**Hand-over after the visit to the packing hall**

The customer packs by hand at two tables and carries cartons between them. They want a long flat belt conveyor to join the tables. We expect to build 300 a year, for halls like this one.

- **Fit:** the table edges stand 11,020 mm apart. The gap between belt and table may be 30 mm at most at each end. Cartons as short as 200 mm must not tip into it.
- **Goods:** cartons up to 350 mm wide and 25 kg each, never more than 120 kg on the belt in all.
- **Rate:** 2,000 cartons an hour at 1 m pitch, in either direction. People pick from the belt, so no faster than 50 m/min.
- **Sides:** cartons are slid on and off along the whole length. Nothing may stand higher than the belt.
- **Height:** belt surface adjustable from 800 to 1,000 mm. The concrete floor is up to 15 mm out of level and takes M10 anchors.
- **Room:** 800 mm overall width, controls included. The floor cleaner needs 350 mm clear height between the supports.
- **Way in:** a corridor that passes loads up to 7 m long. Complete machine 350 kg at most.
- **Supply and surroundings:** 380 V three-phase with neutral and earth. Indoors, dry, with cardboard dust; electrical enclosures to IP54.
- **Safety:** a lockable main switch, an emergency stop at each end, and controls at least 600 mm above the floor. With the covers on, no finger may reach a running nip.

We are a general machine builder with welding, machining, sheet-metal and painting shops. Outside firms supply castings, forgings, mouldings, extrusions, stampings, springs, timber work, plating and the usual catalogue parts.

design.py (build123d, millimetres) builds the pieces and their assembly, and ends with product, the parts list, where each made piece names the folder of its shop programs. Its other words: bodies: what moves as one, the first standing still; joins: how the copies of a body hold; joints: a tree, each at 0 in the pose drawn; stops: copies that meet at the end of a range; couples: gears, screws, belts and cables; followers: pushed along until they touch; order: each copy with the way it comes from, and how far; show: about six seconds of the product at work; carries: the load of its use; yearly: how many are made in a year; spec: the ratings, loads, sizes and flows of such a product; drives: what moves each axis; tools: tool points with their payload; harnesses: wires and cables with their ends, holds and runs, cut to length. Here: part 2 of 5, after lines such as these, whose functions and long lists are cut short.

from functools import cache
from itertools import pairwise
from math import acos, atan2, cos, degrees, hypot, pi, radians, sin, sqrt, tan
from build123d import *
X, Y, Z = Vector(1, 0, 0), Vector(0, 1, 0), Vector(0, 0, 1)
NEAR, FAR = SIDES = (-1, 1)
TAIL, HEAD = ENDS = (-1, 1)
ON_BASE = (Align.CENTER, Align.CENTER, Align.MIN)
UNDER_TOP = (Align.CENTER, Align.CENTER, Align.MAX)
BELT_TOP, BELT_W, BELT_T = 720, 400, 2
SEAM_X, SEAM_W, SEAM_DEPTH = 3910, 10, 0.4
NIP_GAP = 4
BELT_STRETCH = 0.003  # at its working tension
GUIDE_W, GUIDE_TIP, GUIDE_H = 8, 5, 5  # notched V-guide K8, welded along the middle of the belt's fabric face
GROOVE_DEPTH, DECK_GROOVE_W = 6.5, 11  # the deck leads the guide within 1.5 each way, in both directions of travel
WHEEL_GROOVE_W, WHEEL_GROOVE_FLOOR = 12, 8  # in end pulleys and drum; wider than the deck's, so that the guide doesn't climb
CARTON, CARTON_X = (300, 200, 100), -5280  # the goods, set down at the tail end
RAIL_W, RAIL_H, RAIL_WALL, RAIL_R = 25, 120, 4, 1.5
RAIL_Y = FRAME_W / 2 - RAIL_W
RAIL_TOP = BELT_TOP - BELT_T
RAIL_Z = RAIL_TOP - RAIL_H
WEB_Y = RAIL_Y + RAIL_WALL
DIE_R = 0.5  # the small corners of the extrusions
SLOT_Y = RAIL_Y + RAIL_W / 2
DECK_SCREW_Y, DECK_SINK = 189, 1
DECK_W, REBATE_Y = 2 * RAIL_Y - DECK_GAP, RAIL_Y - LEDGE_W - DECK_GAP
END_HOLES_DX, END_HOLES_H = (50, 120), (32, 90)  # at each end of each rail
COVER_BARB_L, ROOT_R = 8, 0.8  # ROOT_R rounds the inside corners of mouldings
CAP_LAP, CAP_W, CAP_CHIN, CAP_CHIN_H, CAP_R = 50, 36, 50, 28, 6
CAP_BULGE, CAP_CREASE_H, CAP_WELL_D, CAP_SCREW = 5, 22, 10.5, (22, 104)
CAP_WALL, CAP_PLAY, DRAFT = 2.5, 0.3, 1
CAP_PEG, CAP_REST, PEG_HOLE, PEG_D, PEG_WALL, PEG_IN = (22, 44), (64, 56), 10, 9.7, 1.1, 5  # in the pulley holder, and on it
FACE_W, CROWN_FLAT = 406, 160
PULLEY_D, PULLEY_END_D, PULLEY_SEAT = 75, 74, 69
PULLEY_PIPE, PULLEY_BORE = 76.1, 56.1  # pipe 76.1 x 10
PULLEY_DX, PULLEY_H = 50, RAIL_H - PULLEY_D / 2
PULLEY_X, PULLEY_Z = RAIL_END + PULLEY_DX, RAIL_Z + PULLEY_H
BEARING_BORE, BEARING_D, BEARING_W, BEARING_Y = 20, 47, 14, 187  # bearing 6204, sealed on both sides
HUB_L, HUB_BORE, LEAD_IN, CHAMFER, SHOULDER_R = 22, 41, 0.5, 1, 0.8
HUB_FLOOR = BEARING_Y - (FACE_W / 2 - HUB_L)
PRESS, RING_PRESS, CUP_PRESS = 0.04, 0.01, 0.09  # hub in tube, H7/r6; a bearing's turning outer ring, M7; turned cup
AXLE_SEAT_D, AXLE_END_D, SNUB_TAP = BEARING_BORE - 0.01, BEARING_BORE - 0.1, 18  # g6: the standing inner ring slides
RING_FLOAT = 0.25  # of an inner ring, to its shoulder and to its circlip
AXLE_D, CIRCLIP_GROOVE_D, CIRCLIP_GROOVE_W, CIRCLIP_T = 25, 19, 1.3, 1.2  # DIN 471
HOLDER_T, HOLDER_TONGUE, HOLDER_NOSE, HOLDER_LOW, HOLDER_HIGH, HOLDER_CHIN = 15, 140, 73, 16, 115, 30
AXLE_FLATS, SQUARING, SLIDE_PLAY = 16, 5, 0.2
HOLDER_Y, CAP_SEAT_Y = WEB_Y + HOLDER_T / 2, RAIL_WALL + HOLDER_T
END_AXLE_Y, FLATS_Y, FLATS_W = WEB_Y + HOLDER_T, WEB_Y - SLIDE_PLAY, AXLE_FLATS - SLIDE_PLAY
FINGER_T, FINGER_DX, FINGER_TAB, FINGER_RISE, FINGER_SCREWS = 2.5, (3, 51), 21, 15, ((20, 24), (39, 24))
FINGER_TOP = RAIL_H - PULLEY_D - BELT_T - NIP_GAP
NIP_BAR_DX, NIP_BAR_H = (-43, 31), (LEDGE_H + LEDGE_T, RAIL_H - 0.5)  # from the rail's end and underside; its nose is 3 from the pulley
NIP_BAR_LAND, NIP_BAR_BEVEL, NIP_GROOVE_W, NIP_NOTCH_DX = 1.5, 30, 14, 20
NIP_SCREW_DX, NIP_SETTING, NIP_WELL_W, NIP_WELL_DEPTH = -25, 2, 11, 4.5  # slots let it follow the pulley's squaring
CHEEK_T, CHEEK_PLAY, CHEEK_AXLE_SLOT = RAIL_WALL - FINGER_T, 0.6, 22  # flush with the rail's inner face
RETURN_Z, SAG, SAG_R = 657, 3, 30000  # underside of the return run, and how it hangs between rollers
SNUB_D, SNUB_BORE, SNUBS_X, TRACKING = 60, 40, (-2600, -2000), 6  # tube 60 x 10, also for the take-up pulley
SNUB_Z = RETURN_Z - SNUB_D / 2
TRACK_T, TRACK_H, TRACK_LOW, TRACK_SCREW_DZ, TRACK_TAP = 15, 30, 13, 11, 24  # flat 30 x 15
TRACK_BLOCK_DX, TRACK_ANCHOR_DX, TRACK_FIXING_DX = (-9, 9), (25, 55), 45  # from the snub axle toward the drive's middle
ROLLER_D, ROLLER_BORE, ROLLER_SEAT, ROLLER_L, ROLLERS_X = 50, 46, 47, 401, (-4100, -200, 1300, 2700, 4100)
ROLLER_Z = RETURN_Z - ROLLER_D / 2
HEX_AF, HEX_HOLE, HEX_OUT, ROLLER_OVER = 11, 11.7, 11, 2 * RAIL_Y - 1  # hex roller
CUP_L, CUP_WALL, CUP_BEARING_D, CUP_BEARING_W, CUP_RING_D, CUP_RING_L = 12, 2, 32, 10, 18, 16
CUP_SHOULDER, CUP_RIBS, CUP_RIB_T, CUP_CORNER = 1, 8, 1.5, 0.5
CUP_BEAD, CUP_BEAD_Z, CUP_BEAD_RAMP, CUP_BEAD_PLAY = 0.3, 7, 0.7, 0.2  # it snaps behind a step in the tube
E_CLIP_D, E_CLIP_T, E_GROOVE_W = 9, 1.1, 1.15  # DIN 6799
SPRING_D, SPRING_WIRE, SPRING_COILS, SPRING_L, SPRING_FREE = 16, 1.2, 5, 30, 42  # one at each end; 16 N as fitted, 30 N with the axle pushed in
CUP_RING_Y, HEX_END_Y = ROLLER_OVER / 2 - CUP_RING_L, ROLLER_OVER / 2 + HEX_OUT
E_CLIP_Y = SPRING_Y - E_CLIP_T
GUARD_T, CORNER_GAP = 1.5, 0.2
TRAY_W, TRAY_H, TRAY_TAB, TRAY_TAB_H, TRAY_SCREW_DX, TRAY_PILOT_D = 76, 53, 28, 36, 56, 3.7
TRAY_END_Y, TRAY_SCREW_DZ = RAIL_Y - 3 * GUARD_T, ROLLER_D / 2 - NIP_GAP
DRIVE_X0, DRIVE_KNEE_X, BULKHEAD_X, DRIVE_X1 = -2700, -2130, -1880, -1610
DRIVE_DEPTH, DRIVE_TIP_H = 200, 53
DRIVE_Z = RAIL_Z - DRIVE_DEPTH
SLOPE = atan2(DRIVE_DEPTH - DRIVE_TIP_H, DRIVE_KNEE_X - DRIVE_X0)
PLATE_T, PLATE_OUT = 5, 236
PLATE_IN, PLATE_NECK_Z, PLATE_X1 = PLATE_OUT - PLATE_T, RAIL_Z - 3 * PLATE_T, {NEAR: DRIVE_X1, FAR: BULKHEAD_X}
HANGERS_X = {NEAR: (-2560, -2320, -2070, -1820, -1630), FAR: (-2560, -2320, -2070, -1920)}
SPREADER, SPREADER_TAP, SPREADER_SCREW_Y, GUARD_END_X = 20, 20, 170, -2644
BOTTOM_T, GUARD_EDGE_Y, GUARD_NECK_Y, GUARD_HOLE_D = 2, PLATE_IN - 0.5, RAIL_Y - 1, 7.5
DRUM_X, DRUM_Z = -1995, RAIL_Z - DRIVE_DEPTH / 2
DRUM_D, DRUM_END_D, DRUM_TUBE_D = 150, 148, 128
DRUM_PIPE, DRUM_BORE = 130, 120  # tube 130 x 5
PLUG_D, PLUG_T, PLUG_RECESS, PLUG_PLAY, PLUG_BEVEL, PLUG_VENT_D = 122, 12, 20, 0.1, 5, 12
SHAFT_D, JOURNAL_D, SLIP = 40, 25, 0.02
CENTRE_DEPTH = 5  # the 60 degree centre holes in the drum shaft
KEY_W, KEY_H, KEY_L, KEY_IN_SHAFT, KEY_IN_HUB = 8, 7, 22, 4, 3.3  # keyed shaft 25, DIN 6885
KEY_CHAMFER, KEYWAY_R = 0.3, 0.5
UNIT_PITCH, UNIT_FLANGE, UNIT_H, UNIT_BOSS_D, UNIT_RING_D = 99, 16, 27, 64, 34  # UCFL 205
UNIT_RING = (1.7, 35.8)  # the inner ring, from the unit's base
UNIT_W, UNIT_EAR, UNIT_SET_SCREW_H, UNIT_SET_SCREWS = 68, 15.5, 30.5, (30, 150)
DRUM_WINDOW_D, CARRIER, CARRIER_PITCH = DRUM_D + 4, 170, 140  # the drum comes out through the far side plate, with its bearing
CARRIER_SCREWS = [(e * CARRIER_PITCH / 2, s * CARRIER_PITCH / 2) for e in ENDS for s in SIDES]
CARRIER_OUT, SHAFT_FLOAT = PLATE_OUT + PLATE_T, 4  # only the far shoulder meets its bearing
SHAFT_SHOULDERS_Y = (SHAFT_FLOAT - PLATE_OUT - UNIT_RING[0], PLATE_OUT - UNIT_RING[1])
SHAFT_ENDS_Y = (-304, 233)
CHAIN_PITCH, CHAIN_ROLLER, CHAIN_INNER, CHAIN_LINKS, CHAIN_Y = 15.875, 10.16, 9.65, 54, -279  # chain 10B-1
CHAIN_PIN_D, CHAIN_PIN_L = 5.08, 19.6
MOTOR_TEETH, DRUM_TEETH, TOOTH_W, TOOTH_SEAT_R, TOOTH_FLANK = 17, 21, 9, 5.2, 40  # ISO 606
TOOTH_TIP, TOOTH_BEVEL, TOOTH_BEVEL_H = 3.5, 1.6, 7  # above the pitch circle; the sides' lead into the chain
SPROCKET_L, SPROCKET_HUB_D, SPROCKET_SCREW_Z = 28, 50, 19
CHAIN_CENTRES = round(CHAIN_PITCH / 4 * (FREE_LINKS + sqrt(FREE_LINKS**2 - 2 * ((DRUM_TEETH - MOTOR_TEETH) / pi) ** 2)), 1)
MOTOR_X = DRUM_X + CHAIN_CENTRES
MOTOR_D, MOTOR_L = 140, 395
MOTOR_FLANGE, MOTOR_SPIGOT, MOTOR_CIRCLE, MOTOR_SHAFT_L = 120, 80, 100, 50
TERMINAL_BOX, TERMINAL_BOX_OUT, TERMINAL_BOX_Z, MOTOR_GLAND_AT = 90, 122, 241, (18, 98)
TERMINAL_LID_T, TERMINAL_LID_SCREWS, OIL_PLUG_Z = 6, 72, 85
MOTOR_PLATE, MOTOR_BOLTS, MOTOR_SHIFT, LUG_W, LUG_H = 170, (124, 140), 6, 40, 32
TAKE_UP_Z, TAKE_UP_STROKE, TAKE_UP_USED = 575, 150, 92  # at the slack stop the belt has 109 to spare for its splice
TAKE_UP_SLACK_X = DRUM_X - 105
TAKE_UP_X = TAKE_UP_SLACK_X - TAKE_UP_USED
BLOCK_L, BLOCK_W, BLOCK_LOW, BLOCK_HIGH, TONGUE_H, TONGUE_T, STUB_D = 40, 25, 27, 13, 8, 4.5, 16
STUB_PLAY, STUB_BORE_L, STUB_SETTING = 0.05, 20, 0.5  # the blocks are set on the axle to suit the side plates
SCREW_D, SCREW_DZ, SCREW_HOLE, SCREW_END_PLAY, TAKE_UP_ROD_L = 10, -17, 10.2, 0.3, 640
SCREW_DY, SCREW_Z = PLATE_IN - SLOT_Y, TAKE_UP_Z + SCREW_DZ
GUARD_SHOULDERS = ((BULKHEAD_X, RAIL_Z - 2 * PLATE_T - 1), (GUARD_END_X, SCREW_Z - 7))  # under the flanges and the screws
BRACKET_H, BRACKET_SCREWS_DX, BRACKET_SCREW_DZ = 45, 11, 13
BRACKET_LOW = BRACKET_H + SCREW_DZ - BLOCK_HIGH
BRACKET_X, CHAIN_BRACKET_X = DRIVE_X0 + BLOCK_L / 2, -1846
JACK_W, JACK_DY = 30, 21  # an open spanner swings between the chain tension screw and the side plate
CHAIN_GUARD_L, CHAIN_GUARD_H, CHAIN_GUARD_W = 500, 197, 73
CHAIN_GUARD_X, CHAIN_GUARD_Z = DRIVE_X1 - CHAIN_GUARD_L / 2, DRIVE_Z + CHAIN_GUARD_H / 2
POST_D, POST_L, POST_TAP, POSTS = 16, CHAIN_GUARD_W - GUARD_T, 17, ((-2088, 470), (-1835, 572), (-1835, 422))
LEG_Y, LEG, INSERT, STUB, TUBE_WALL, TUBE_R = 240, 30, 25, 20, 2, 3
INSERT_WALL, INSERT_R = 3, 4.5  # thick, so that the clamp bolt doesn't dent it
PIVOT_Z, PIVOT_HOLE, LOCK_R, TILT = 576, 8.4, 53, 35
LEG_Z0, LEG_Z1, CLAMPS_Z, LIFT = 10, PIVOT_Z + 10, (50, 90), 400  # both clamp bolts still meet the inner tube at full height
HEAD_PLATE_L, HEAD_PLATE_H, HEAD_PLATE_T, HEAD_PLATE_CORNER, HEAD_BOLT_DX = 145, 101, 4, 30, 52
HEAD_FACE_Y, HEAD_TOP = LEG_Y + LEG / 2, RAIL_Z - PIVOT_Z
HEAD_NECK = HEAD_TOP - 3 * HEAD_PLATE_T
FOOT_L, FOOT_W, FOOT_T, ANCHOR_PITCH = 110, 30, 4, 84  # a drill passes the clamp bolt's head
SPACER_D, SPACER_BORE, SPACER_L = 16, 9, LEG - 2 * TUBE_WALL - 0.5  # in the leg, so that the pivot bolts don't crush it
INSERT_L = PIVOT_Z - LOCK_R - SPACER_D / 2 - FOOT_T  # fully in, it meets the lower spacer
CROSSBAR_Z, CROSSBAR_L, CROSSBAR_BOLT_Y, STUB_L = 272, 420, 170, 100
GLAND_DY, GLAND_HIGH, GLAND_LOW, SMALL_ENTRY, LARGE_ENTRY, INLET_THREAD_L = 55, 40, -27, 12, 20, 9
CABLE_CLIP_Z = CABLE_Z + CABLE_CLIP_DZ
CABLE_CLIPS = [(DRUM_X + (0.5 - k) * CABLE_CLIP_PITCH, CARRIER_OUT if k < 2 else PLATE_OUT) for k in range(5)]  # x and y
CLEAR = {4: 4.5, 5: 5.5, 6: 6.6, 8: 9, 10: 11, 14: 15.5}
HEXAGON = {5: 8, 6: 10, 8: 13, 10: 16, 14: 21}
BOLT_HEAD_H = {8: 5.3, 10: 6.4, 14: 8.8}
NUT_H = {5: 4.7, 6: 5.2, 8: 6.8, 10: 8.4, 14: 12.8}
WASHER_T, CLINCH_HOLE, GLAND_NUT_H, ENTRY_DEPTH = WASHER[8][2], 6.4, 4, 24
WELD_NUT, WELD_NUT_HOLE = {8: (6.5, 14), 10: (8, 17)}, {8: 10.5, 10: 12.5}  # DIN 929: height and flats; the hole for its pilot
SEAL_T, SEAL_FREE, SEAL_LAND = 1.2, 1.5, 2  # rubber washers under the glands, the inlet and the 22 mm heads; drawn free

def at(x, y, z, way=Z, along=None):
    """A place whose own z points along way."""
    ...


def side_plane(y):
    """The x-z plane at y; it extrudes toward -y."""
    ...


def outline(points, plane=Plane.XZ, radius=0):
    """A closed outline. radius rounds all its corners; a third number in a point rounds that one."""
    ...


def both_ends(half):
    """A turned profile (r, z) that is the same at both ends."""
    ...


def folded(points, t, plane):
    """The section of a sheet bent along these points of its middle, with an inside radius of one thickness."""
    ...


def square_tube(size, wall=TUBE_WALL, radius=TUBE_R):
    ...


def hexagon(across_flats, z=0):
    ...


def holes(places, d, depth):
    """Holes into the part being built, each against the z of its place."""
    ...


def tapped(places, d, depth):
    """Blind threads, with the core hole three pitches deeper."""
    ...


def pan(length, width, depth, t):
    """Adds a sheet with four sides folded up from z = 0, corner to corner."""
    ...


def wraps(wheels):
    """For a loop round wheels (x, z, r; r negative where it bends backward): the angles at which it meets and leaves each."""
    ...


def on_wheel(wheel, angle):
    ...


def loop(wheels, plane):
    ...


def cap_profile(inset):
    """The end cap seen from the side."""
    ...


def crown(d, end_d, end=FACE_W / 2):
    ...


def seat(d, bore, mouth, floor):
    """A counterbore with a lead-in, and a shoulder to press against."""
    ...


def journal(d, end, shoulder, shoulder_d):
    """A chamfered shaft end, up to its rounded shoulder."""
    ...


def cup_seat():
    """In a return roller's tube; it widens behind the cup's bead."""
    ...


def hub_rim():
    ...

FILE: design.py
AXLE_SHOULDER_Y, CIRCLIP_Y = BEARING_Y - RING_FLOAT, BEARING_Y + BEARING_W + RING_FLOAT
PULLEY_TUBE = crown(PULLEY_D, PULLEY_END_D), seat(PULLEY_SEAT, PULLEY_BORE, FACE_W / 2, FACE_W / 2 - HUB_L)
SNUB_TUBE = crown(SNUB_D, SNUB_D), seat(BEARING_D - RING_PRESS, SNUB_BORE, FACE_W / 2, BEARING_Y)  # housing seat 6204
RETURN_TUBE = crown(ROLLER_D, ROLLER_D, ROLLER_L / 2), cup_seat()
HUB_SEAT = seat(BEARING_D - RING_PRESS, HUB_BORE, HUB_L, HUB_FLOOR)  # housing seat 6204
AXLE_SEAT = [(AXLE_END_D / 2, CIRCLIP_Y + CIRCLIP_GROOVE_W), (AXLE_SEAT_D / 2, CIRCLIP_Y), (AXLE_SEAT_D / 2, AXLE_SHOULDER_Y, SHOULDER_R), (AXLE_D / 2, AXLE_SHOULDER_Y)]  # shaft seat 6204
END_AXLE, SNUB_AXLE = ([(AXLE_END_D / 2 - CHAMFER, end), (AXLE_END_D / 2, end - CHAMFER), *AXLE_SEAT] for end in (END_AXLE_Y, RAIL_Y))
STUB_Y = PLATE_IN - BLOCK_W
TAKE_UP_AXLE = [*journal(STUB_D - STUB_PLAY, STUB_Y + STUB_BORE_L - 1, STUB_Y - STUB_SETTING, AXLE_END_D), *AXLE_SEAT]


def seated_tube(outside, inside):
    with BuildPart() as part:
        revolve(outline(both_ends([*reversed(outside), *inside])), Axis.Z)
    return part.part


def guide_groove(d):
    """The section of the groove for the belt's V-guide, in a wheel of this diameter."""
    return outline(both_ends([(d / 2, WHEEL_GROOVE_W / 2), (d / 2 - GROOVE_DEPTH, WHEEL_GROOVE_FLOOR / 2)]))


@cache
def make_pulley_tube():
    with BuildPart() as part:
        add(seated_tube(*PULLEY_TUBE))
        revolve(guide_groove(PULLEY_D), Axis.Z, mode=Mode.SUBTRACT)
    return part.part


@cache
def make_snub_tube():
    return seated_tube(*SNUB_TUBE)


@cache
def make_pulley_hub():
    with BuildPart() as part:
        revolve(outline([*reversed(hub_rim()), *HUB_SEAT, (HUB_BORE / 2, 0)]), Axis.Z)
    return part.part


def clip_grooves(starts, d, width):
    """Grooves round the part being built, each from its z upward."""
    for z in starts:
        revolve(outline([(d / 2, z), (d, z), (d, z + width), (d / 2, z + width)]), Axis.Z, mode=Mode.SUBTRACT)


def idler_axle(profile):
    with BuildPart() as part:
        revolve(outline(both_ends([*reversed(profile), (0, profile[0][1])])), Axis.Z)
        clip_grooves((CIRCLIP_Y, -CIRCLIP_Y - CIRCLIP_GROOVE_W), CIRCLIP_GROOVE_D, CIRCLIP_GROOVE_W)
    return part.part


@cache
def make_end_axle():
    with BuildPart() as part:
        add(idler_axle(END_AXLE))
        with Locations(*(at(0, s * (FLATS_W + AXLE_D) / 2, e * FLATS_Y, Z * e) for s in SIDES for e in ENDS)):
            Box(AXLE_D, AXLE_D, 2 * HOLDER_T, align=ON_BASE, mode=Mode.SUBTRACT)
        holes([at(AXLE_D / 2, 0, e * HOLDER_Y, X) for e in ENDS], 8, AXLE_D)
    return part.part


def make_take_up_axle():
    return idler_axle(TAKE_UP_AXLE)


@cache
def make_snub_axle():
    with BuildPart() as part:
        add(idler_axle(SNUB_AXLE))
        tapped([at(0, 0, e * RAIL_Y, Z * e) for e in ENDS], 8, SNUB_TAP)
    return part.part


def tracking_bar(span):
    """Lies on the far rail's web; its origin is on the snub axle's line, in the middle of its thickness."""
    with BuildPart() as part, Locations((span[0], 0, -TRACK_LOW)):
        Box(span[1] - span[0], TRACK_T, TRACK_H, align=(Align.MIN, Align.CENTER, Align.MIN))
    return part.part


@cache
def make_tracking_block():
    """It moves with the snub axle's far end; the tracking screw turns in it, between its head and a nut."""
    with BuildPart() as part:
        add(tracking_bar(TRACK_BLOCK_DX))
        holes([at(0, TRACK_T / 2, 0, Y)], PIVOT_HOLE, TRACK_T)
        holes([at(TRACK_BLOCK_DX[1], 0, TRACK_SCREW_DZ, X)], CLEAR[6], 2 * TRACK_BLOCK_DX[1])
    return part.part


@cache
def make_tracking_anchor():
    """The tracking screw's fixed nut."""
    with BuildPart() as part:
        add(tracking_bar(TRACK_ANCHOR_DX))
        holes([at(TRACK_FIXING_DX, TRACK_T / 2, 0, Y)], 8, TRACK_T)
        tapped([at(TRACK_ANCHOR_DX[0], 0, TRACK_SCREW_DZ, -X)], 6, TRACK_TAP)
    return part.part


def holder_blank():
    chin = [(HOLDER_NOSE - HOLDER_CHIN, HOLDER_LOW), (HOLDER_NOSE, HOLDER_LOW + HOLDER_CHIN)]
    return outline([(-HOLDER_TONGUE, HOLDER_LOW), *chin, (HOLDER_NOSE, HOLDER_HIGH), (-HOLDER_TONGUE, HOLDER_HIGH)], Plane.XY, 4)


def holder_window():
    """The axle's flats slide in it."""
    with BuildSketch() as sketch, Locations((PULLEY_DX, PULLEY_H)):
        RectangleRounded(BEARING_BORE + 2 * SQUARING, AXLE_FLATS, 3.5)
    return sketch.sketch


HOLDER_THREADS = {8: [(-dx, h) for dx in END_HOLES_DX for h in END_HOLES_H], 5: [CAP_SCREW, *FINGER_SCREWS]}


@cache
def make_pulley_holder():
    """Lies in x-y, from the rail's end and underside; the same on both faces, so it serves all four corners."""
    with BuildPart() as part:
        extrude(holder_blank(), HOLDER_T / 2, both=True)
        extrude(holder_window(), HOLDER_T, both=True, mode=Mode.SUBTRACT)
        for d, places in HOLDER_THREADS.items():
            holes([at(x, h, HOLDER_T / 2) for x, h in places], d, HOLDER_T)
        holes([at(*CAP_PEG, HOLDER_T / 2)], PEG_HOLE, HOLDER_T)
        holes([at(HOLDER_NOSE, PULLEY_H, 0, X)], CLEAR[8], HOLDER_NOSE - PULLEY_DX)
    return part.part


def finger_guard_section():
    y, z = WEB_Y - FINGER_T / 2, FINGER_TOP - FINGER_T / 2
    return [(-y, FINGER_TOP - FINGER_TAB), (-y, z), (y, z), (y, FINGER_TOP - FINGER_TAB)]


def finger_lip_section():
    """From its upper edge, round the pulley's front in steps of 45 degrees, and back below the belt to the lip."""
    x, z = FINGER_DX[0] + FINGER_T / 2, FINGER_TOP - FINGER_T / 2
    r = PULLEY_H - z
    front, half = PULLEY_DX + r, r * tan(radians(22.5))
    nose = [(front - FINGER_RISE, PULLEY_H + half + FINGER_RISE), (front, PULLEY_H + half), (front, PULLEY_H - half), (PULLEY_DX + half, z)]
    return [*nose, (x, z), (x, FINGER_TOP - FINGER_TAB)]


FINGER_FLAT_X, FINGER_LIP_Y = FINGER_DX[0] + 2 * FINGER_T, WEB_Y - 2 * FINGER_T


@cache
def make_finger_guard():
    """It shuts the end pulley off below and toward the table. A lip along its inner edge stiffens it, so that a hand can't press it onto the belt; slots let it follow the pulley's squaring."""
    with BuildPart() as part:
        extrude(folded(finger_guard_section(), FINGER_T, Plane.YZ.offset(FINGER_FLAT_X)), FINGER_DX[1] - FINGER_FLAT_X, dir=X)
        extrude(folded(finger_lip_section(), FINGER_T, Plane.XZ), FINGER_LIP_Y, both=True)
        with BuildSketch(side_plane(WEB_Y)), Locations(*FINGER_SCREWS):
            SlotCenterToCenter(2 * SQUARING, CLEAR[5])
        extrude(amount=2 * WEB_Y, mode=Mode.SUBTRACT)
    return part.part


@cache
def make_cap_cheek():
    """Shuts an end cap toward the belt. It slides in over the axle and the finger guard, and shares that guard's screws; it serves all four corners."""
    slit = 2 * (FINGER_T + CHEEK_PLAY)
    with BuildPart() as part:
        with BuildSketch() as sketch:
            add(cap_profile(CAP_WALL + CHEEK_PLAY))
            with Locations((CHEEK_PLAY, 0)):
                Rectangle(2 * CAP_LAP, RAIL_H, align=(Align.MAX, Align.MIN), mode=Mode.SUBTRACT)
            with Locations((0, PULLEY_H)):
                SlotCenterToCenter(2 * (PULLEY_DX + SQUARING), CHEEK_AXLE_SLOT, mode=Mode.SUBTRACT)
            with Locations((0, FINGER_TOP - FINGER_T)):
                SlotCenterToCenter(2 * (FINGER_DX[1] + SQUARING), slit, mode=Mode.SUBTRACT)
            fillet(sketch.vertices().group_by(Axis.X)[0], CHEEK_T)
            with Locations(*FINGER_SCREWS):
                Circle(CLEAR[5] / 2, mode=Mode.SUBTRACT)
        extrude(amount=CHEEK_T)
    return part.part


def nip_bar_section():
    (back, nose), (low, top) = NIP_BAR_DX, NIP_BAR_H
    chin = nose - (top - NIP_BAR_LAND - low) / tan(radians(NIP_BAR_BEVEL))
    return outline([(back, low), (chin, low), (nose, top - NIP_BAR_LAND), (nose, top), (back, top)], radius=DIE_R)


def nip_bar_slots(width):
    with BuildSketch() as sketch, Locations(*((NIP_SCREW_DX, s * DECK_SCREW_Y) for s in SIDES)):
        SlotCenterToCenter(2 * NIP_SETTING, width)
    return sketch.sketch


@cache
def make_nip_bar():
    """Lies on the ledges, and fills the nip between the upper run and an end pulley from rail to rail."""
    (_, nose), (low, top) = NIP_BAR_DX, NIP_BAR_H
    with BuildPart() as part:
        extrude(nip_bar_section(), DECK_W / 2, both=True)
        with Locations((0, 0, RAIL_H)):
            Box(2 * PULLEY_DX, NIP_GROOVE_W, GROOVE_DEPTH, align=UNDER_TOP, mode=Mode.SUBTRACT)
        with BuildSketch(Plane.XY.offset(low)), Locations((nose, 0)):
            SlotCenterToCenter(2 * (nose - NIP_NOTCH_DX), NIP_GROOVE_W)  # the groove leaves no feather edge on the bevel
        extrude(amount=top - low, mode=Mode.SUBTRACT)
        for width, depth in ((NIP_WELL_W, NIP_WELL_DEPTH), (CLEAR[5], top - low)):
            extrude(Pos(0, 0, top) * nip_bar_slots(width), depth, dir=-Z, mode=Mode.SUBTRACT)
    return part.part


@cache
def make_return_tube():
    return seated_tube(*RETURN_TUBE)


CUP_R, CUP_BORE_R = (ROLLER_SEAT + CUP_PRESS) / 2, (CUP_BEARING_D - CUP_PRESS) / 2
CUP_SKIRT = [(CUP_R - LEAD_IN, -CUP_L), (CUP_R + CUP_BEAD, -CUP_BEAD_Z - CUP_BEAD_RAMP), (CUP_R, -CUP_BEAD_Z), (CUP_R, 0, CUP_CORNER), (ROLLER_D / 2, 0)]
CUP_SEAT = [(CUP_BORE_R + LEAD_IN, -CUP_L), (CUP_BORE_R, 2 * LEAD_IN - CUP_L), (CUP_BORE_R, -CUP_SHOULDER, CUP_CORNER), (CUP_BORE_R - CUP_WALL, -CUP_SHOULDER)]


@cache
def cup_pockets():
    """The hollows between a bearing cup's boss, skirt and ribs."""
    lean = round(CUP_L * tan(radians(DRAFT)), 1)
    with BuildPart() as part:
        with BuildSketch() as sketch:
            Circle(CUP_R - CUP_WALL)
            Circle(CUP_BORE_R + CUP_WALL + lean, mode=Mode.SUBTRACT)
            with PolarLocations(CUP_BORE_R, CUP_RIBS):
                Rectangle(CUP_R, CUP_RIB_T, mode=Mode.SUBTRACT)
            fillet(sketch.vertices(), CUP_WALL / 2)
        extrude(amount=-CUP_L, taper=-DRAFT)
        fillet(part.edges().group_by(Axis.Z)[-1], ROOT_R)
    return part.part


def bearing_cup(skirt, bore):
    """Its z = 0 is the tube's end; the bearing goes in from inside, so the spring holds it on its shoulder."""
    mouth = CUP_RING_D / 2 + 0.5
    face = [(ROLLER_D / 2, CUP_WALL), (mouth, CUP_WALL), (mouth, 0), (CUP_BORE_R - CUP_WALL - LEAD_IN, 0, ROOT_R)]
    with BuildPart() as part:
        revolve(outline([*skirt, *face, *reversed(bore)]), Axis.Z)
        add(cup_pockets(), mode=Mode.SUBTRACT)
    return part.part


@cache
def make_bearing_cup():
    return bearing_cup(CUP_SKIRT, CUP_SEAT)


HEX_END = [(HEX_AF / 2 - LEAD_IN, HEX_END_Y), (HEX_AF / 2 + CHAMFER, HEX_END_Y - LEAD_IN - CHAMFER)]


@cache
def make_return_axle():
    with BuildPart() as part:
        extrude(hexagon(HEX_AF), HEX_END_Y, both=True)
        revolve(outline(both_ends([*reversed(HEX_END), (0, HEX_END_Y)])), Axis.Z, mode=Mode.INTERSECT)
        clip_grooves((E_CLIP_Y, -E_CLIP_Y - E_GROOVE_W), E_CLIP_D, E_GROOVE_W)
    return part.part


@cache
def make_axle_spring():
    with BuildPart() as part:
        Cylinder(SPRING_D / 2, SPRING_L, align=ON_BASE)
        Hole(SPRING_D / 2 - SPRING_WIRE)
    return part.part


def tray_section():
    x, floor = (TRAY_W - GUARD_T) / 2, GUARD_T / 2 - TRAY_H
    return [(-x, 0), (-x, floor), (x, floor), (x, 0)]


def tray_tab_section():
    x, y = (TRAY_W - GUARD_T) / 2, RAIL_Y - GUARD_T / 2
    return [(x, TRAY_END_Y), (x, y), (TRAY_W / 2 + TRAY_TAB, y)]


@cache
def make_roller_guard():
    """A tray round a return roller, screwed on from between the rails; its z = 0 is its upper edge."""
    with BuildPart() as part:
        extrude(folded(tray_section(), GUARD_T, Plane.XZ), TRAY_END_Y, both=True)
        for e in ENDS:
            for s in SIDES:
                extrude(folded([(e * x, s * y) for x, y in tray_tab_section()], GUARD_T, Plane.XY), TRAY_TAB_H, dir=-Z)
        holes([at(e * TRAY_SCREW_DX, s * RAIL_Y, -TRAY_SCREW_DZ, Y * s) for e in ENDS for s in SIDES], CLEAR[4], GUARD_T)
    return part.part


# The bends of the belt's fabric face, in their order; the radius is negative where a wheel touches the carrying face.
BELT_WHEELS = [
    (PULLEY_X, PULLEY_Z, PULLEY_D / 2),
    *(
        bend
        for x, following in zip(ROLLERS_X[:0:-1], (*ROLLERS_X[-2:0:-1], SNUBS_X[1]))
        for bend in ((x, ROLLER_Z, -ROLLER_D / 2 - BELT_T), ((x + following) / 2, RETURN_Z + BELT_T - SAG + SAG_R, SAG_R))
    ),
    (SNUBS_X[1], SNUB_Z, -SNUB_D / 2 - BELT_T),
    (TAKE_UP_X, TAKE_UP_Z, -SNUB_D / 2 - BELT_T),
    (DRUM_X, DRUM_Z, DRUM_D / 2),
    (SNUBS_X[0], SNUB_Z, -SNUB_D / 2 - BELT_T),
    (ROLLERS_X[0], ROLLER_Z, -ROLLER_D / 2 - BELT_T),
    (-PULLEY_X, PULLEY_Z, PULLEY_D / 2),
]


def belt_path():
    """The length of the loop in the middle of the belt's thickness."""
    wheels = [(x, z, r + BELT_T / 2) for x, z, r in BELT_WHEELS]
    arcs = sum(abs(r * (b - a)) for (_, _, r), (a, b) in zip(wheels, wraps(wheels)))
    return arcs + sum(sqrt((b[0] - a[0]) ** 2 + (b[1] - a[1]) ** 2 - (b[2] - a[2]) ** 2) for a, b in pairwise([*wheels, wheels[0]]))


BELT_L = round(belt_path() / (1 + BELT_STRETCH), -1)  # as spliced; the take-up suits a belt that is 0.3 % shorter or longer


def make_belt():
    half = [(BELT_W / 2, BELT_TOP), (BELT_W / 2, RAIL_TOP), (GUIDE_W / 2, RAIL_TOP), (GUIDE_TIP / 2, RAIL_TOP - GUIDE_H)]
    section = outline([*half, *((-y, z) for y, z in reversed(half))], Plane.YZ.offset(PULLEY_X))
    with BuildPart() as part:
        sweep(section, loop(BELT_WHEELS, Plane.XZ).wire())
        with Locations((SEAM_X, 0, BELT_TOP)):
            Box(SEAM_W, BELT_W, SEAM_DEPTH, align=UNDER_TOP, mode=Mode.SUBTRACT)  # hot splice
    return part.part


def make_carton():
    with BuildPart() as part:
        Box(*CARTON, align=ON_BASE)
    return part.part


# ================================================================ drive
def on_slope(run, lift):
    """(x, z) so far up the housing's sloping edge from its knee, and so far inside it."""
    return DRIVE_KNEE_X - run * cos(SLOPE) + lift * sin(SLOPE), DRIVE_Z + run * sin(SLOPE) + lift * cos(SLOPE)


def from_drum(x, z):
    return x - DRUM_X, z - DRUM_Z


SPREADER_IN = BOTTOM_T + SPREADER / 2
# x, z and tilt; the bottom guard is screwed to each one's underside
SPREADERS = [
    (BULKHEAD_X - SPREADER_IN, RAIL_Z - 38, -90),
    (BULKHEAD_X - 20, DRIVE_Z + SPREADER_IN, 0),
    (*on_slope(30, SPREADER_IN), degrees(SLOPE)),
    (*on_slope(490, SPREADER_IN), degrees(SLOPE)),
]


def side_plate_holes(side):
    """Round holes of a side plate, as (diameter, x, z)."""
    found = [(CLEAR[8], x, z) for x, z, _ in SPREADERS]
    found += [(CLEAR[8], BRACKET_X + e * BRACKET_SCREWS_DX, SCREW_Z + BRACKET_SCREW_DZ) for e in ENDS]
    if side == FAR:
        found += [(DRUM_WINDOW_D, DRUM_X, DRUM_Z)]
    else:
        found += [(CLEAR[14], DRUM_X + e * UNIT_PITCH / 2, DRUM_Z) for e in ENDS]  # UCFL 205 frame
        found += [(SHAFT_D + 10, DRUM_X, DRUM_Z), *((CLEAR[6], x, z) for x, z in POSTS)]
        found += [(CLEAR[8], CHAIN_BRACKET_X + e * BRACKET_SCREWS_DX, DRUM_Z + BRACKET_SCREW_DZ) for e in ENDS]
        found += [(CLEAR[8], MOTOR_X + e * MOTOR_BOLTS[0] / 2, DRUM_Z + s * MOTOR_BOLTS[1] / 2) for e in ENDS for s in SIDES]
    return found


def side_plate_cheek(side):
    """What hangs below the fold, from the drum's axis."""
    x1 = PLATE_X1[side]
    shape = [(DRIVE_X0, PLATE_NECK_Z), (DRIVE_X0, RAIL_Z - DRIVE_TIP_H), (DRIVE_KNEE_X, DRIVE_Z), (x1, DRIVE_Z), (x1, PLATE_NECK_Z)]
    with BuildSketch() as sketch:
        Polygon(*(from_drum(*p) for p in shape), align=None)
        for d, x, z in side_plate_holes(side):
            with Locations(from_drum(x, z)):
                Circle(d / 2, mode=Mode.SUBTRACT)
        with Locations(from_drum(TAKE_UP_SLACK_X - TAKE_UP_STROKE / 2, SCREW_Z)):
            SlotOverall(TAKE_UP_STROKE + BLOCK_L, TONGUE_H, mode=Mode.SUBTRACT)
        if side == NEAR:
            with Locations(from_drum(MOTOR_X, DRUM_Z)):
                SlotCenterToCenter(2 * MOTOR_SHIFT, MOTOR_FLANGE + 2, mode=Mode.SUBTRACT)
    return sketch.sketch


def side_plate_flange():
    top = RAIL_Z - DRUM_Z - PLATE_T / 2
    return [(PLATE_T / 2, PLATE_NECK_Z - DRUM_Z), (PLATE_T / 2, top), (RAIL_Y - PLATE_IN, top)]


def cable_clip_holes(face_y):
    return [from_drum(x, CABLE_CLIP_Z) for x, y in CABLE_CLIPS if y == face_y]


def side_plate(side):
    """Its origin is the drum's axis, on the inner face."""
    with BuildPart() as part:
        extrude(Plane.XZ * side_plate_cheek(side), PLATE_T, dir=Y)
        extrude(folded(side_plate_flange(), PLATE_T, Plane.YZ.offset(DRIVE_X0 - DRUM_X)), PLATE_X1[side] - DRIVE_X0, dir=X)
        holes([at(x - DRUM_X, -SCREW_DY, RAIL_Z - DRUM_Z) for x in HANGERS_X[side]], CLEAR[8], PLATE_T)
        if side == FAR:
            holes([at(x, PLATE_T, z, Y) for x, z in cable_clip_holes(PLATE_OUT)], 5, PLATE_T)
            holes([at(x, PLATE_T, z, Y) for x, z in CARRIER_SCREWS], 6, PLATE_T)
        else:
            mirror(about=Plane.XZ, mode=Mode.REPLACE)
    return part.part


def make_side_plate_near():
    return side_plate(NEAR)


def make_side_plate_far():
    return side_plate(FAR)


@cache
def make_spreader():
    with BuildPart() as part:
        Box(SPREADER, 2 * PLATE_IN, SPREADER)
        tapped([at(0, s * PLATE_IN, 0, Y * s) for s in SIDES], 8, SPREADER_TAP)
        holes([at(0, s * SPREADER_SCREW_Y, SPREADER / 2) for s in SIDES], 6, SPREADER)
    return part.part


def bottom_guard_section():
    half, top = BOTTOM_T / 2, RETURN_Z - NIP_GAP
    knee_x, end_x = DRIVE_KNEE_X + half * tan(SLOPE / 2), GUARD_END_X + half
    path = [(BULKHEAD_X - half, top), (BULKHEAD_X - half, DRIVE_Z + half), (knee_x, DRIVE_Z + half), (end_x, DRIVE_Z + half + (knee_x - end_x) * tan(SLOPE)), (end_x, top)]
    return [from_drum(*p) for p in path]


def make_bottom_guard():
    """Shuts the housing below and at both ends, where it rises between the rails to just under the belt. Its origin is the drum's middle."""
    with BuildPart() as part:
        extrude(folded(bottom_guard_section(), BOTTOM_T, Plane.XZ), GUARD_EDGE_Y, both=True)
        for x, z in GUARD_SHOULDERS:
            with Locations(*((x - DRUM_X, s * PLATE_IN, z - DRUM_Z) for s in SIDES)):
                Box(4 * BOTTOM_T, 2 * (PLATE_IN - GUARD_NECK_Y), DRIVE_DEPTH, align=ON_BASE, mode=Mode.SUBTRACT)
        holes([Pos(-DRUM_X, 0, -DRUM_Z) * place for place in PLACES["Bottom guard screw"]], GUARD_HOLE_D, BOTTOM_T)
    return part.part


CHAIN_GUARD_HOLES = [(x - CHAIN_GUARD_X, CHAIN_GUARD_Z - z) for x, z in POSTS]


def make_chain_guard():
    with BuildPart() as part:
        pan(CHAIN_GUARD_L, CHAIN_GUARD_H, CHAIN_GUARD_W, GUARD_T)
        holes([at(x, y, GUARD_T) for x, y in CHAIN_GUARD_HOLES], CLEAR[6], GUARD_T)
    return part.part


@cache
def make_guard_post():
    with BuildPart() as part:
        Cylinder(POST_D / 2, POST_L, align=ON_BASE)
        tapped([at(0, 0, POST_L), at(0, 0, 0, -Z)], 6, POST_TAP)
    return part.part


def motor_plate_face():
    with BuildSketch() as sketch:
        RectangleRounded(MOTOR_PLATE, MOTOR_PLATE, 8)
        Circle(MOTOR_SPIGOT / 2 + 0.15, mode=Mode.SUBTRACT)
        with PolarLocations(MOTOR_CIRCLE / 2, 4, 45):
            Circle(CLEAR[6] / 2, mode=Mode.SUBTRACT)
        with GridLocations(*MOTOR_BOLTS, 2, 2):
            SlotCenterToCenter(2 * MOTOR_SHIFT, CLEAR[8], mode=Mode.SUBTRACT)
    return sketch.sketch


def motor_plate_lug():
    edge = -MOTOR_PLATE / 2
    return [(edge, PLATE_T / 2), (edge - 2 * PLATE_T, PLATE_T / 2), (edge - 2 * PLATE_T, LUG_H)]


def make_motor_plate():
    """Slides on the side plate to tension the chain; a screw pushes on its lug."""
    with BuildPart() as part:
        extrude(motor_plate_face(), PLATE_T)
        extrude(folded(motor_plate_lug(), PLATE_T, Plane.XZ), LUG_W / 2, both=True)
    return part.part


# The journals slip into their bearings and the sprocket; they are finished between centres after the drum is welded.
DRUM_JOURNALS = [journal(JOURNAL_D - SLIP, end, shoulder, SHAFT_D) for end, shoulder in zip(SHAFT_ENDS_Y, SHAFT_SHOULDERS_Y)]
DRUM_TUBE = crown(DRUM_TUBE_D, DRUM_TUBE_D), seat(PLUG_D, DRUM_BORE, FACE_W / 2, FACE_W / 2 - PLUG_RECESS - PLUG_T)
LAGGING = crown(DRUM_D, DRUM_END_D)


def keyseat(z):
    with BuildSketch(Plane((JOURNAL_D / 2 - KEY_IN_SHAFT, 0, z), x_dir=Z, z_dir=X)) as sketch:
        SlotOverall(KEY_L, KEY_W)
    return sketch.sketch


DRUM_KEY_Y = CHAIN_Y + (TOOTH_W - SPROCKET_L) / 2
MOTOR_KEY_Y = CHAIN_Y - (TOOTH_W - SPROCKET_L) / 2


def make_drum_shaft():
    near, far = ([(0, z - e * CENTRE_DEPTH), (CENTRE_DEPTH * tan(radians(30)), z), *profile] for e, z, profile in zip(ENDS, SHAFT_ENDS_Y, DRUM_JOURNALS))
    with BuildPart() as part:
        revolve(outline([*near, *reversed(far)]), Axis.Z)
        extrude(keyseat(DRUM_KEY_Y), KEY_H, mode=Mode.SUBTRACT)
    return part.part


def make_drum_tube():
    return seated_tube(*DRUM_TUBE)


def plug_disc(stock=0):
    with BuildSketch() as sketch:
        Circle((PLUG_D - PLUG_PLAY) / 2 + stock)
        Circle((SHAFT_D + PLUG_PLAY) / 2 - stock, mode=Mode.SUBTRACT)
        with Locations(((PLUG_D + SHAFT_D) / 4, 0)):
            Circle(PLUG_VENT_D / 2, mode=Mode.SUBTRACT)  # vent for welding
    return sketch.sketch


@cache
def make_drum_plug():
    with BuildPart() as part:
        extrude(plug_disc(), PLUG_T)
        chamfer(part.edges().group_by(Axis.Z)[-1].sort_by(SortBy.RADIUS)[-1], PLUG_BEVEL)  # for the weld to the tube
    return part.part


def make_lagging():
    with BuildPart() as part:
        revolve(outline(both_ends([*reversed(LAGGING), (DRUM_TUBE_D / 2, FACE_W / 2)])), Axis.Z)
        revolve(guide_groove(DRUM_D), Axis.Z, mode=Mode.SUBTRACT)
    return part.part


def pitch_radius(teeth):
    return CHAIN_PITCH / 2 / sin(pi / teeth)

def tooth_gap(teeth):
    """A roller's seat on the pitch circle, on +x; each flank is an arc about the next roller. Three arcs, of three points each."""
    roller = Vector(pitch_radius(teeth), 0)
    following = roller.rotate(Axis.Z, 360 / teeth)
    reach = (roller - following).normalized() * (CHAIN_PITCH - TOOTH_SEAT_R)
    rising = [following + reach.rotate(Axis.Z, angle) for angle in (0, TOOTH_FLANK / 2, TOOTH_FLANK)]
    falling = [Vector(p.X, -p.Y) for p in reversed(rising)]
    return falling, (falling[-1], roller - X * TOOTH_SEAT_R, rising[0]), rising


def sprocket_blank(teeth):
    """The profiles from the hub's end and from the toothed face."""
    tip, r = round(2 * (pitch_radius(teeth) + TOOTH_TIP)) / 2, SPROCKET_HUB_D / 2
    hub_side = [*journal(2 * r, SPROCKET_L, TOOTH_W, 2 * (tip - TOOTH_BEVEL_H)), (tip, TOOTH_W - TOOTH_BEVEL)]
    return hub_side, [(tip - TOOTH_BEVEL_H, 0), (tip, TOOTH_BEVEL)]


def keyway():
    top, half = JOURNAL_D / 2 + KEY_IN_HUB, KEY_W / 2
    return outline([(0, -half), (top, -half, KEYWAY_R), (top, half, KEYWAY_R), (0, half)], Plane.XY)


def sprocket(teeth):
    (hub_side, face_side), gap = sprocket_blank(teeth), tooth_gap(teeth)
    with BuildPart() as part:
        revolve(outline([(0, SPROCKET_L), *hub_side, *reversed(face_side), (0, 0)]), Axis.Z)
        Hole(JOURNAL_D / 2)  # keyed hub 25
        chamfer(part.edges().filter_by(GeomType.CIRCLE).sort_by(SortBy.RADIUS)[:2], LEAD_IN)
        with BuildSketch():
            for k in range(teeth):
                with BuildLine():
                    arcs = [[p.rotate(Axis.Z, k * 360 / teeth) for p in arc] for arc in gap]
                    for arc in arcs:
                        ThreePointArc(*arc)
                    Line(arcs[-1][-1], arcs[0][0])
                make_face()
        extrude(amount=TOOTH_W, dir=Z, mode=Mode.SUBTRACT)
        extrude(keyway(), SPROCKET_L, dir=Z, mode=Mode.SUBTRACT)
        holes([at(SPROCKET_HUB_D / 2, 0, SPROCKET_SCREW_Z, X)], 6, SPROCKET_HUB_D / 2)
    return part.part


def make_motor_sprocket():
    return sprocket(MOTOR_TEETH)


def make_drum_sprocket():
    return sprocket(DRUM_TEETH)


def chain_pins():
    """The pins' places from the drum's axis; one lies at each end of the loop."""
    drum, motor = wheels = [(0, 0, pitch_radius(DRUM_TEETH)), (CHAIN_CENTRES, 0, pitch_radius(MOTOR_TEETH))]
    tangent, half = wraps(wheels)[1][0], CHAIN_LINKS // 2
    leaves, meets = (pi - tangent) * DRUM_TEETH / (2 * pi), half - tangent * MOTOR_TEETH / (2 * pi)
    start, end = Vector(on_wheel(drum, tangent)), Vector(on_wheel(motor, tangent))
    upper = []
    for k in range(half + 1):
        if k <= leaves:
            upper.append(Vector(on_wheel(drum, pi - 2 * pi * k / DRUM_TEETH)))
        elif k >= meets:
            upper.append(Vector(on_wheel(motor, 2 * pi * (half - k) / MOTOR_TEETH)))
        else:
            upper.append(start + (end - start) * ((k - leaves) / (meets - leaves)))
    return [*upper, *(Vector(p.X, -p.Y) for p in reversed(upper[1:-1]))]


def make_chain():
    pins, plate_t, plate_h = chain_pins(), 1.7, 14
    links = [Pos((a + b) / 2) * Rot(0, 0, degrees(atan2((b - a).Y, (b - a).X))) for a, b in zip(pins, [*pins[1:], pins[0]])]
    with BuildPart() as part:
        with Locations(*pins):
            Cylinder(CHAIN_ROLLER / 2, CHAIN_INNER)
            Cylinder(CHAIN_PIN_D / 2, CHAIN_PIN_L)
        for outer in (0, 1):
            with BuildSketch(*(Plane.XY.offset(s * (CHAIN_INNER / 2 + (outer + 0.5) * plate_t)) for s in SIDES)):
                with Locations(*links[outer::2]):
                    SlotCenterToCenter(CHAIN_PITCH, plate_h - outer)
            extrude(amount=plate_t / 2, both=True)
    return part.part


def tongue():
    with BuildSketch() as sketch:
        SlotOverall(BLOCK_L, TONGUE_H - 2 * SLIDE_PLAY)
    return sketch.sketch


@cache
def make_take_up_block():
    """Its origin is the axle's line on the side plate's inner face; its tongue, level with the screw, reaches along +y into the plate's slot."""
    with BuildPart() as part:
        with Locations((0, -BLOCK_W, -BLOCK_LOW)):
            Box(BLOCK_L, BLOCK_W - SLIDE_PLAY, BLOCK_LOW + BLOCK_HIGH, align=(Align.CENTER, Align.MIN, Align.MIN))
        extrude(side_plane(TONGUE_T) * Pos(0, SCREW_DZ) * tongue(), TONGUE_T + SLIDE_PLAY)
        with Locations(at(0, -BLOCK_W, 0, -Y)):
            CounterSinkHole(STUB_D / 2, STUB_D / 2 + SHOULDER_R, STUB_BORE_L, counter_sink_angle=90)
        holes([at(BLOCK_L / 2, -SCREW_DY, SCREW_DZ, X)], SCREW_D, BLOCK_L)
        holes([at(BLOCK_L / 2, -SCREW_DY, 0, X)], 6, BLOCK_L / 2)
    return part.part


def bracket(width, stand_off, bore):
    """Its origin is level with the screw, on the face that is bolted to the side plate."""
    with BuildPart() as part:
        with Locations((0, 0, -BRACKET_LOW)):
            Box(BLOCK_L, width, BRACKET_H, align=(Align.CENTER, Align.MAX, Align.MIN))
        holes([at(BLOCK_L / 2, -stand_off, 0, X)], bore, BLOCK_L)
        holes([at(e * BRACKET_SCREWS_DX, 0, BRACKET_SCREW_DZ, Y) for e in ENDS], 8, width)
    return part.part


@cache
def make_screw_bracket():
    """The take-up screw turns in it, and is clamped from below."""
    with BuildPart() as part:
        add(bracket(BLOCK_W, SCREW_DY, SCREW_HOLE))
        holes([at(0, -SCREW_DY, -BRACKET_LOW, -Z)], 6, BRACKET_LOW)
    return part.part


def make_jacking_block():
    """Tapped for the chain tension screw."""
    return bracket(JACK_W, JACK_DY, SCREW_D)


def make_gearmotor():
    """Its z runs from the flange face toward the fan, and its x points up."""
    r, fins_from, fins_to, seam = MOTOR_D / 2, 150, 295, TERMINAL_BOX_OUT - TERMINAL_LID_T
    case = [(0, 12), (JOURNAL_D / 2 + 0.05, 12), (JOURNAL_D / 2 + 0.05, -3), (MOTOR_SPIGOT / 2, -3), (MOTOR_SPIGOT / 2, 0)]
    case += [(MOTOR_FLANGE / 2, 0), (MOTOR_FLANGE / 2, 16), (50, 18), (50, 28), (r - 4, 42), (r - 4, 122)]
    motor = [(r, 122), (r, 140), (r - 10, 144), (r - 10, fins_to), (r, fins_to), (r, MOTOR_L - 22), (r - 16, MOTOR_L), (0, MOTOR_L)]
    with BuildPart() as part:
        revolve(outline([*case, *motor]), Axis.Z)
        with BuildSketch(Plane.XY.offset(fins_from)):
            with PolarLocations(r - 7, 28):
                Rectangle(10, 2.5)
        extrude(amount=fins_to - fins_from)
        for size, low, high in ((TERMINAL_BOX, r - 20, seam), (TERMINAL_BOX + 2, seam, TERMINAL_BOX_OUT)):
            with BuildSketch(Plane.ZX.offset(low)), Locations((TERMINAL_BOX_Z, 0)):
                RectangleRounded(size, size, 8)
            extrude(amount=high - low)
        chamfer(part.edges().group_by(Axis.Y)[-1], 2)
        with Locations(at(0, TERMINAL_BOX_OUT, TERMINAL_BOX_Z, Y)), GridLocations(TERMINAL_LID_SCREWS, TERMINAL_LID_SCREWS, 2, 2):
            Cylinder(4, 2.5, align=ON_BASE)  # the lid's screws
        with BuildSketch(Plane.YZ), Locations((0, OIL_PLUG_Z)):
            RegularPolygon(7, 6, rotation=15)  # drain plug below, vent plug above
        extrude(amount=r + 4, both=True)
        with BuildSketch(Plane.XY.offset(MOTOR_L)):
            with GridLocations(11, 11, 7, 7):
                Rectangle(8, 8)  # fan grille
        extrude(amount=-2, mode=Mode.SUBTRACT)
        with PolarLocations(MOTOR_CIRCLE / 2, 4, 45):
            Cylinder(3, 14, align=ON_BASE, mode=Mode.SUBTRACT)
        holes([at(*MOTOR_GLAND_AT, TERMINAL_BOX_Z + TERMINAL_BOX / 2)], LARGE_ENTRY, ENTRY_DEPTH)
    return part.part


def make_gearmotor_shaft():
    with BuildPart() as part:
        with Locations((0, 0, 12)):
            Cylinder(JOURNAL_D / 2, MOTOR_SHAFT_L + 12, align=UNDER_TOP)
        chamfer(part.edges().sort_by(Axis.Z)[0], 1)
        extrude(keyseat(MOTOR_KEY_Y + PLATE_OUT), KEY_H, mode=Mode.SUBTRACT)
    return part.part


def oval_flange(width, ear):
    waist = (0, 0, width / 2)
    return loop([(-UNIT_PITCH / 2, 0, ear), waist, (UNIT_PITCH / 2, 0, ear), waist], Plane.XY)


def carrier_blank():
    with BuildSketch() as sketch:
        RectangleRounded(CARRIER, CARRIER, 8)
        with GridLocations(UNIT_PITCH, 0, 2, 1):
            Circle(CLEAR[14] / 2, mode=Mode.SUBTRACT)  # UCFL 205 frame
        with Locations(*CARRIER_SCREWS):
            Circle(CLEAR[6] / 2, mode=Mode.SUBTRACT)
    return sketch.sketch


def make_bearing_carrier():
    """Shuts the window in the far side plate, and carries the far bearing on its inner face. Its z = 0 is its outer face."""
    with BuildPart() as part:
        extrude(carrier_blank(), PLATE_T)
        holes([at(x, z, PLATE_T) for x, z in cable_clip_holes(CARRIER_OUT)], 5, PLATE_T)
    return part.part


@cache
def make_flange_unit():
    with BuildPart() as part:
        extrude(oval_flange(UNIT_W, UNIT_EAR), UNIT_FLANGE, dir=Z)
        Cylinder(UNIT_BOSS_D / 2, UNIT_H, align=ON_BASE)
        fillet(part.edges().sort_by(Axis.Z)[-1], 3)
        with Locations(at(0, UNIT_BOSS_D / 2, UNIT_FLANGE - 5, Y)):
            Cylinder(3, 11, align=ON_BASE)  # grease nipple
        Hole(UNIT_RING_D / 2 + 0.05)
        with GridLocations(UNIT_PITCH, 0, 2, 1):
            Hole(8)
    return part.part


@cache
def make_unit_ring():
    low, high = UNIT_RING
    with BuildPart() as part:
        with Locations((0, 0, low)):
            Cylinder(UNIT_RING_D / 2, high - low, align=ON_BASE)
            Hole(JOURNAL_D / 2)
        chamfer(part.edges().filter_by(GeomType.CIRCLE).sort_by(SortBy.RADIUS)[:2], SHOULDER_R)
        holes([Rot(0, 0, angle) * at(UNIT_RING_D / 2, 0, UNIT_SET_SCREW_H, X) for angle in UNIT_SET_SCREWS], 6, UNIT_RING_D / 2)
    return part.part


# ================================================================ stands
@cache
def make_leg():
    """Its z = 0 is the floor, as for the foot."""
    with BuildPart() as part:
        extrude(Pos(0, 0, LEG_Z0) * square_tube(LEG), LEG_Z1 - LEG_Z0)
        holes([at(0, LEG / 2, z, Y) for z in (PIVOT_Z, PIVOT_Z - LOCK_R)], PIVOT_HOLE, LEG)
        holes([at(LEG / 2, 0, z, X) for z in CLAMPS_Z], WELD_NUT_HOLE[10], TUBE_WALL)
    return part.part


@cache
def make_leg_insert():
    with BuildPart() as part:
        extrude(square_tube(INSERT, INSERT_WALL, INSERT_R), INSERT_L)
    return part.part


@cache
def make_leg_spacer():
    with BuildPart() as part:
        Cylinder(SPACER_D / 2, SPACER_L)
        Hole(SPACER_BORE / 2)
    return part.part


@cache
def make_foot():
    with BuildPart() as part:
        with BuildSketch():
            RectangleRounded(FOOT_L, FOOT_W, 4)
            with GridLocations(ANCHOR_PITCH, 0, 2, 1):
                Circle(CLEAR[10] / 2, mode=Mode.SUBTRACT)  # M10 floor anchors
        extrude(amount=FOOT_T)
    return part.part


@cache
def make_crossbar_stub():
    with BuildPart() as part:
        extrude(square_tube(STUB), STUB_L)
    return part.part


@cache
def make_crossbar():
    with BuildPart() as part:
        extrude(square_tube(INSERT), CROSSBAR_L / 2, both=True)
        holes([at(INSERT / 2, 0, s * CROSSBAR_BOLT_Y, X) for s in SIDES], WELD_NUT_HOLE[8], TUBE_WALL)
    return part.part


def head_plate_cheek():
    """What lies against the leg, from the pivot, with the arc for the lock bolt."""
    with BuildSketch() as sketch:
        with Locations((0, HEAD_NECK)):
            Rectangle(HEAD_PLATE_L, HEAD_PLATE_H - HEAD_TOP + HEAD_NECK, align=(Align.CENTER, Align.MAX))
        chamfer(sketch.vertices().group_by(Axis.Y)[0], HEAD_PLATE_CORNER)
        fillet(sketch.vertices().sort_by(Axis.Y)[:4], HEAD_PLATE_CORNER)
        Circle(PIVOT_HOLE / 2, mode=Mode.SUBTRACT)
        with BuildLine(mode=Mode.PRIVATE):
            swing = CenterArc((0, 0), LOCK_R, -90 - TILT, 2 * TILT)
        SlotArc(swing, PIVOT_HOLE, mode=Mode.SUBTRACT)
    return sketch.sketch


def head_plate_flange():
    top = HEAD_TOP - HEAD_PLATE_T / 2
    return [(HEAD_PLATE_T / 2, HEAD_NECK), (HEAD_PLATE_T / 2, top), (RAIL_Y - HEAD_FACE_Y, top)]


@cache
def make_head_plate():
    """Its origin is the pivot, on the face against the leg."""
    with BuildPart() as part:
        extrude(Plane.XZ * head_plate_cheek(), HEAD_PLATE_T, dir=Y)
        extrude(folded(head_plate_flange(), HEAD_PLATE_T, Plane.YZ), HEAD_PLATE_L / 2, both=True)
        holes([at(e * HEAD_BOLT_DX, SLOT_Y - HEAD_FACE_Y, HEAD_TOP) for e in ENDS], CLEAR[8], HEAD_PLATE_T)
    return part.part


# ================================================================ standard parts
@cache
def make_rod(d, length):
    with BuildPart() as part:
        Cylinder(d / 2, length, align=UNDER_TOP)
        chamfer(part.edges().sort_by(Axis.Z)[0], 0.6)
    return part.part


@cache
def hex_blank(across_flats, height):
    r = across_flats / 2
    with BuildPart() as part:
        extrude(hexagon(across_flats), height)
        revolve(outline([(0, 0), (r, 0), (1.2 * r, 0.16 * r), (1.2 * r, height - 0.16 * r), (r, height), (0, height)]), Axis.Z, mode=Mode.INTERSECT)
    return part.part


@cache
def make_hex_bolt(d, length):
    with BuildPart() as part:
        add([hex_blank(HEXAGON[d], BOLT_HEAD_H[d]), make_rod(d, length)])
    return part.part


@cache
def make_nut(d, height=None, across_flats=None):
    with BuildPart() as part:
        add(hex_blank(across_flats or HEXAGON[d], height or NUT_H[d]))
        Hole(d / 2)
    return part.part


@cache
def make_weld_nut(d):
    with BuildPart() as part:
        add(make_nut(d, *WELD_NUT[d]))
        Cylinder((WELD_NUT_HOLE[d] - 0.1) / 2, 1, align=UNDER_TOP)
        Hole(d / 2)
    return part.part


@cache
def make_lock_nut(d):
    with BuildPart() as part:
        add(hex_blank(HEXAGON[d], NUT_H[d]))
        with Locations((0, 0, NUT_H[d])):
            Cone(0.47 * HEXAGON[d], 0.4 * HEXAGON[d], 0.3 * d, align=ON_BASE)
        Hole(d / 2)
    return part.part


@cache
def make_ring(bore, outside, width):
    with BuildPart() as part:
        Cylinder(outside / 2, width, align=ON_BASE)
        Hole(bore / 2)
    return part.part


def make_seal(bore):
    return make_ring(bore, bore + 2 * SEAL_LAND, SEAL_FREE)


@cache
def make_inner_ring():
    with BuildPart() as part:
        add(make_ring(BEARING_BORE, 28.6, BEARING_W))
        chamfer(part.edges().filter_by(GeomType.CIRCLE).sort_by(SortBy.RADIUS)[:2], SHOULDER_R)
    return part.part
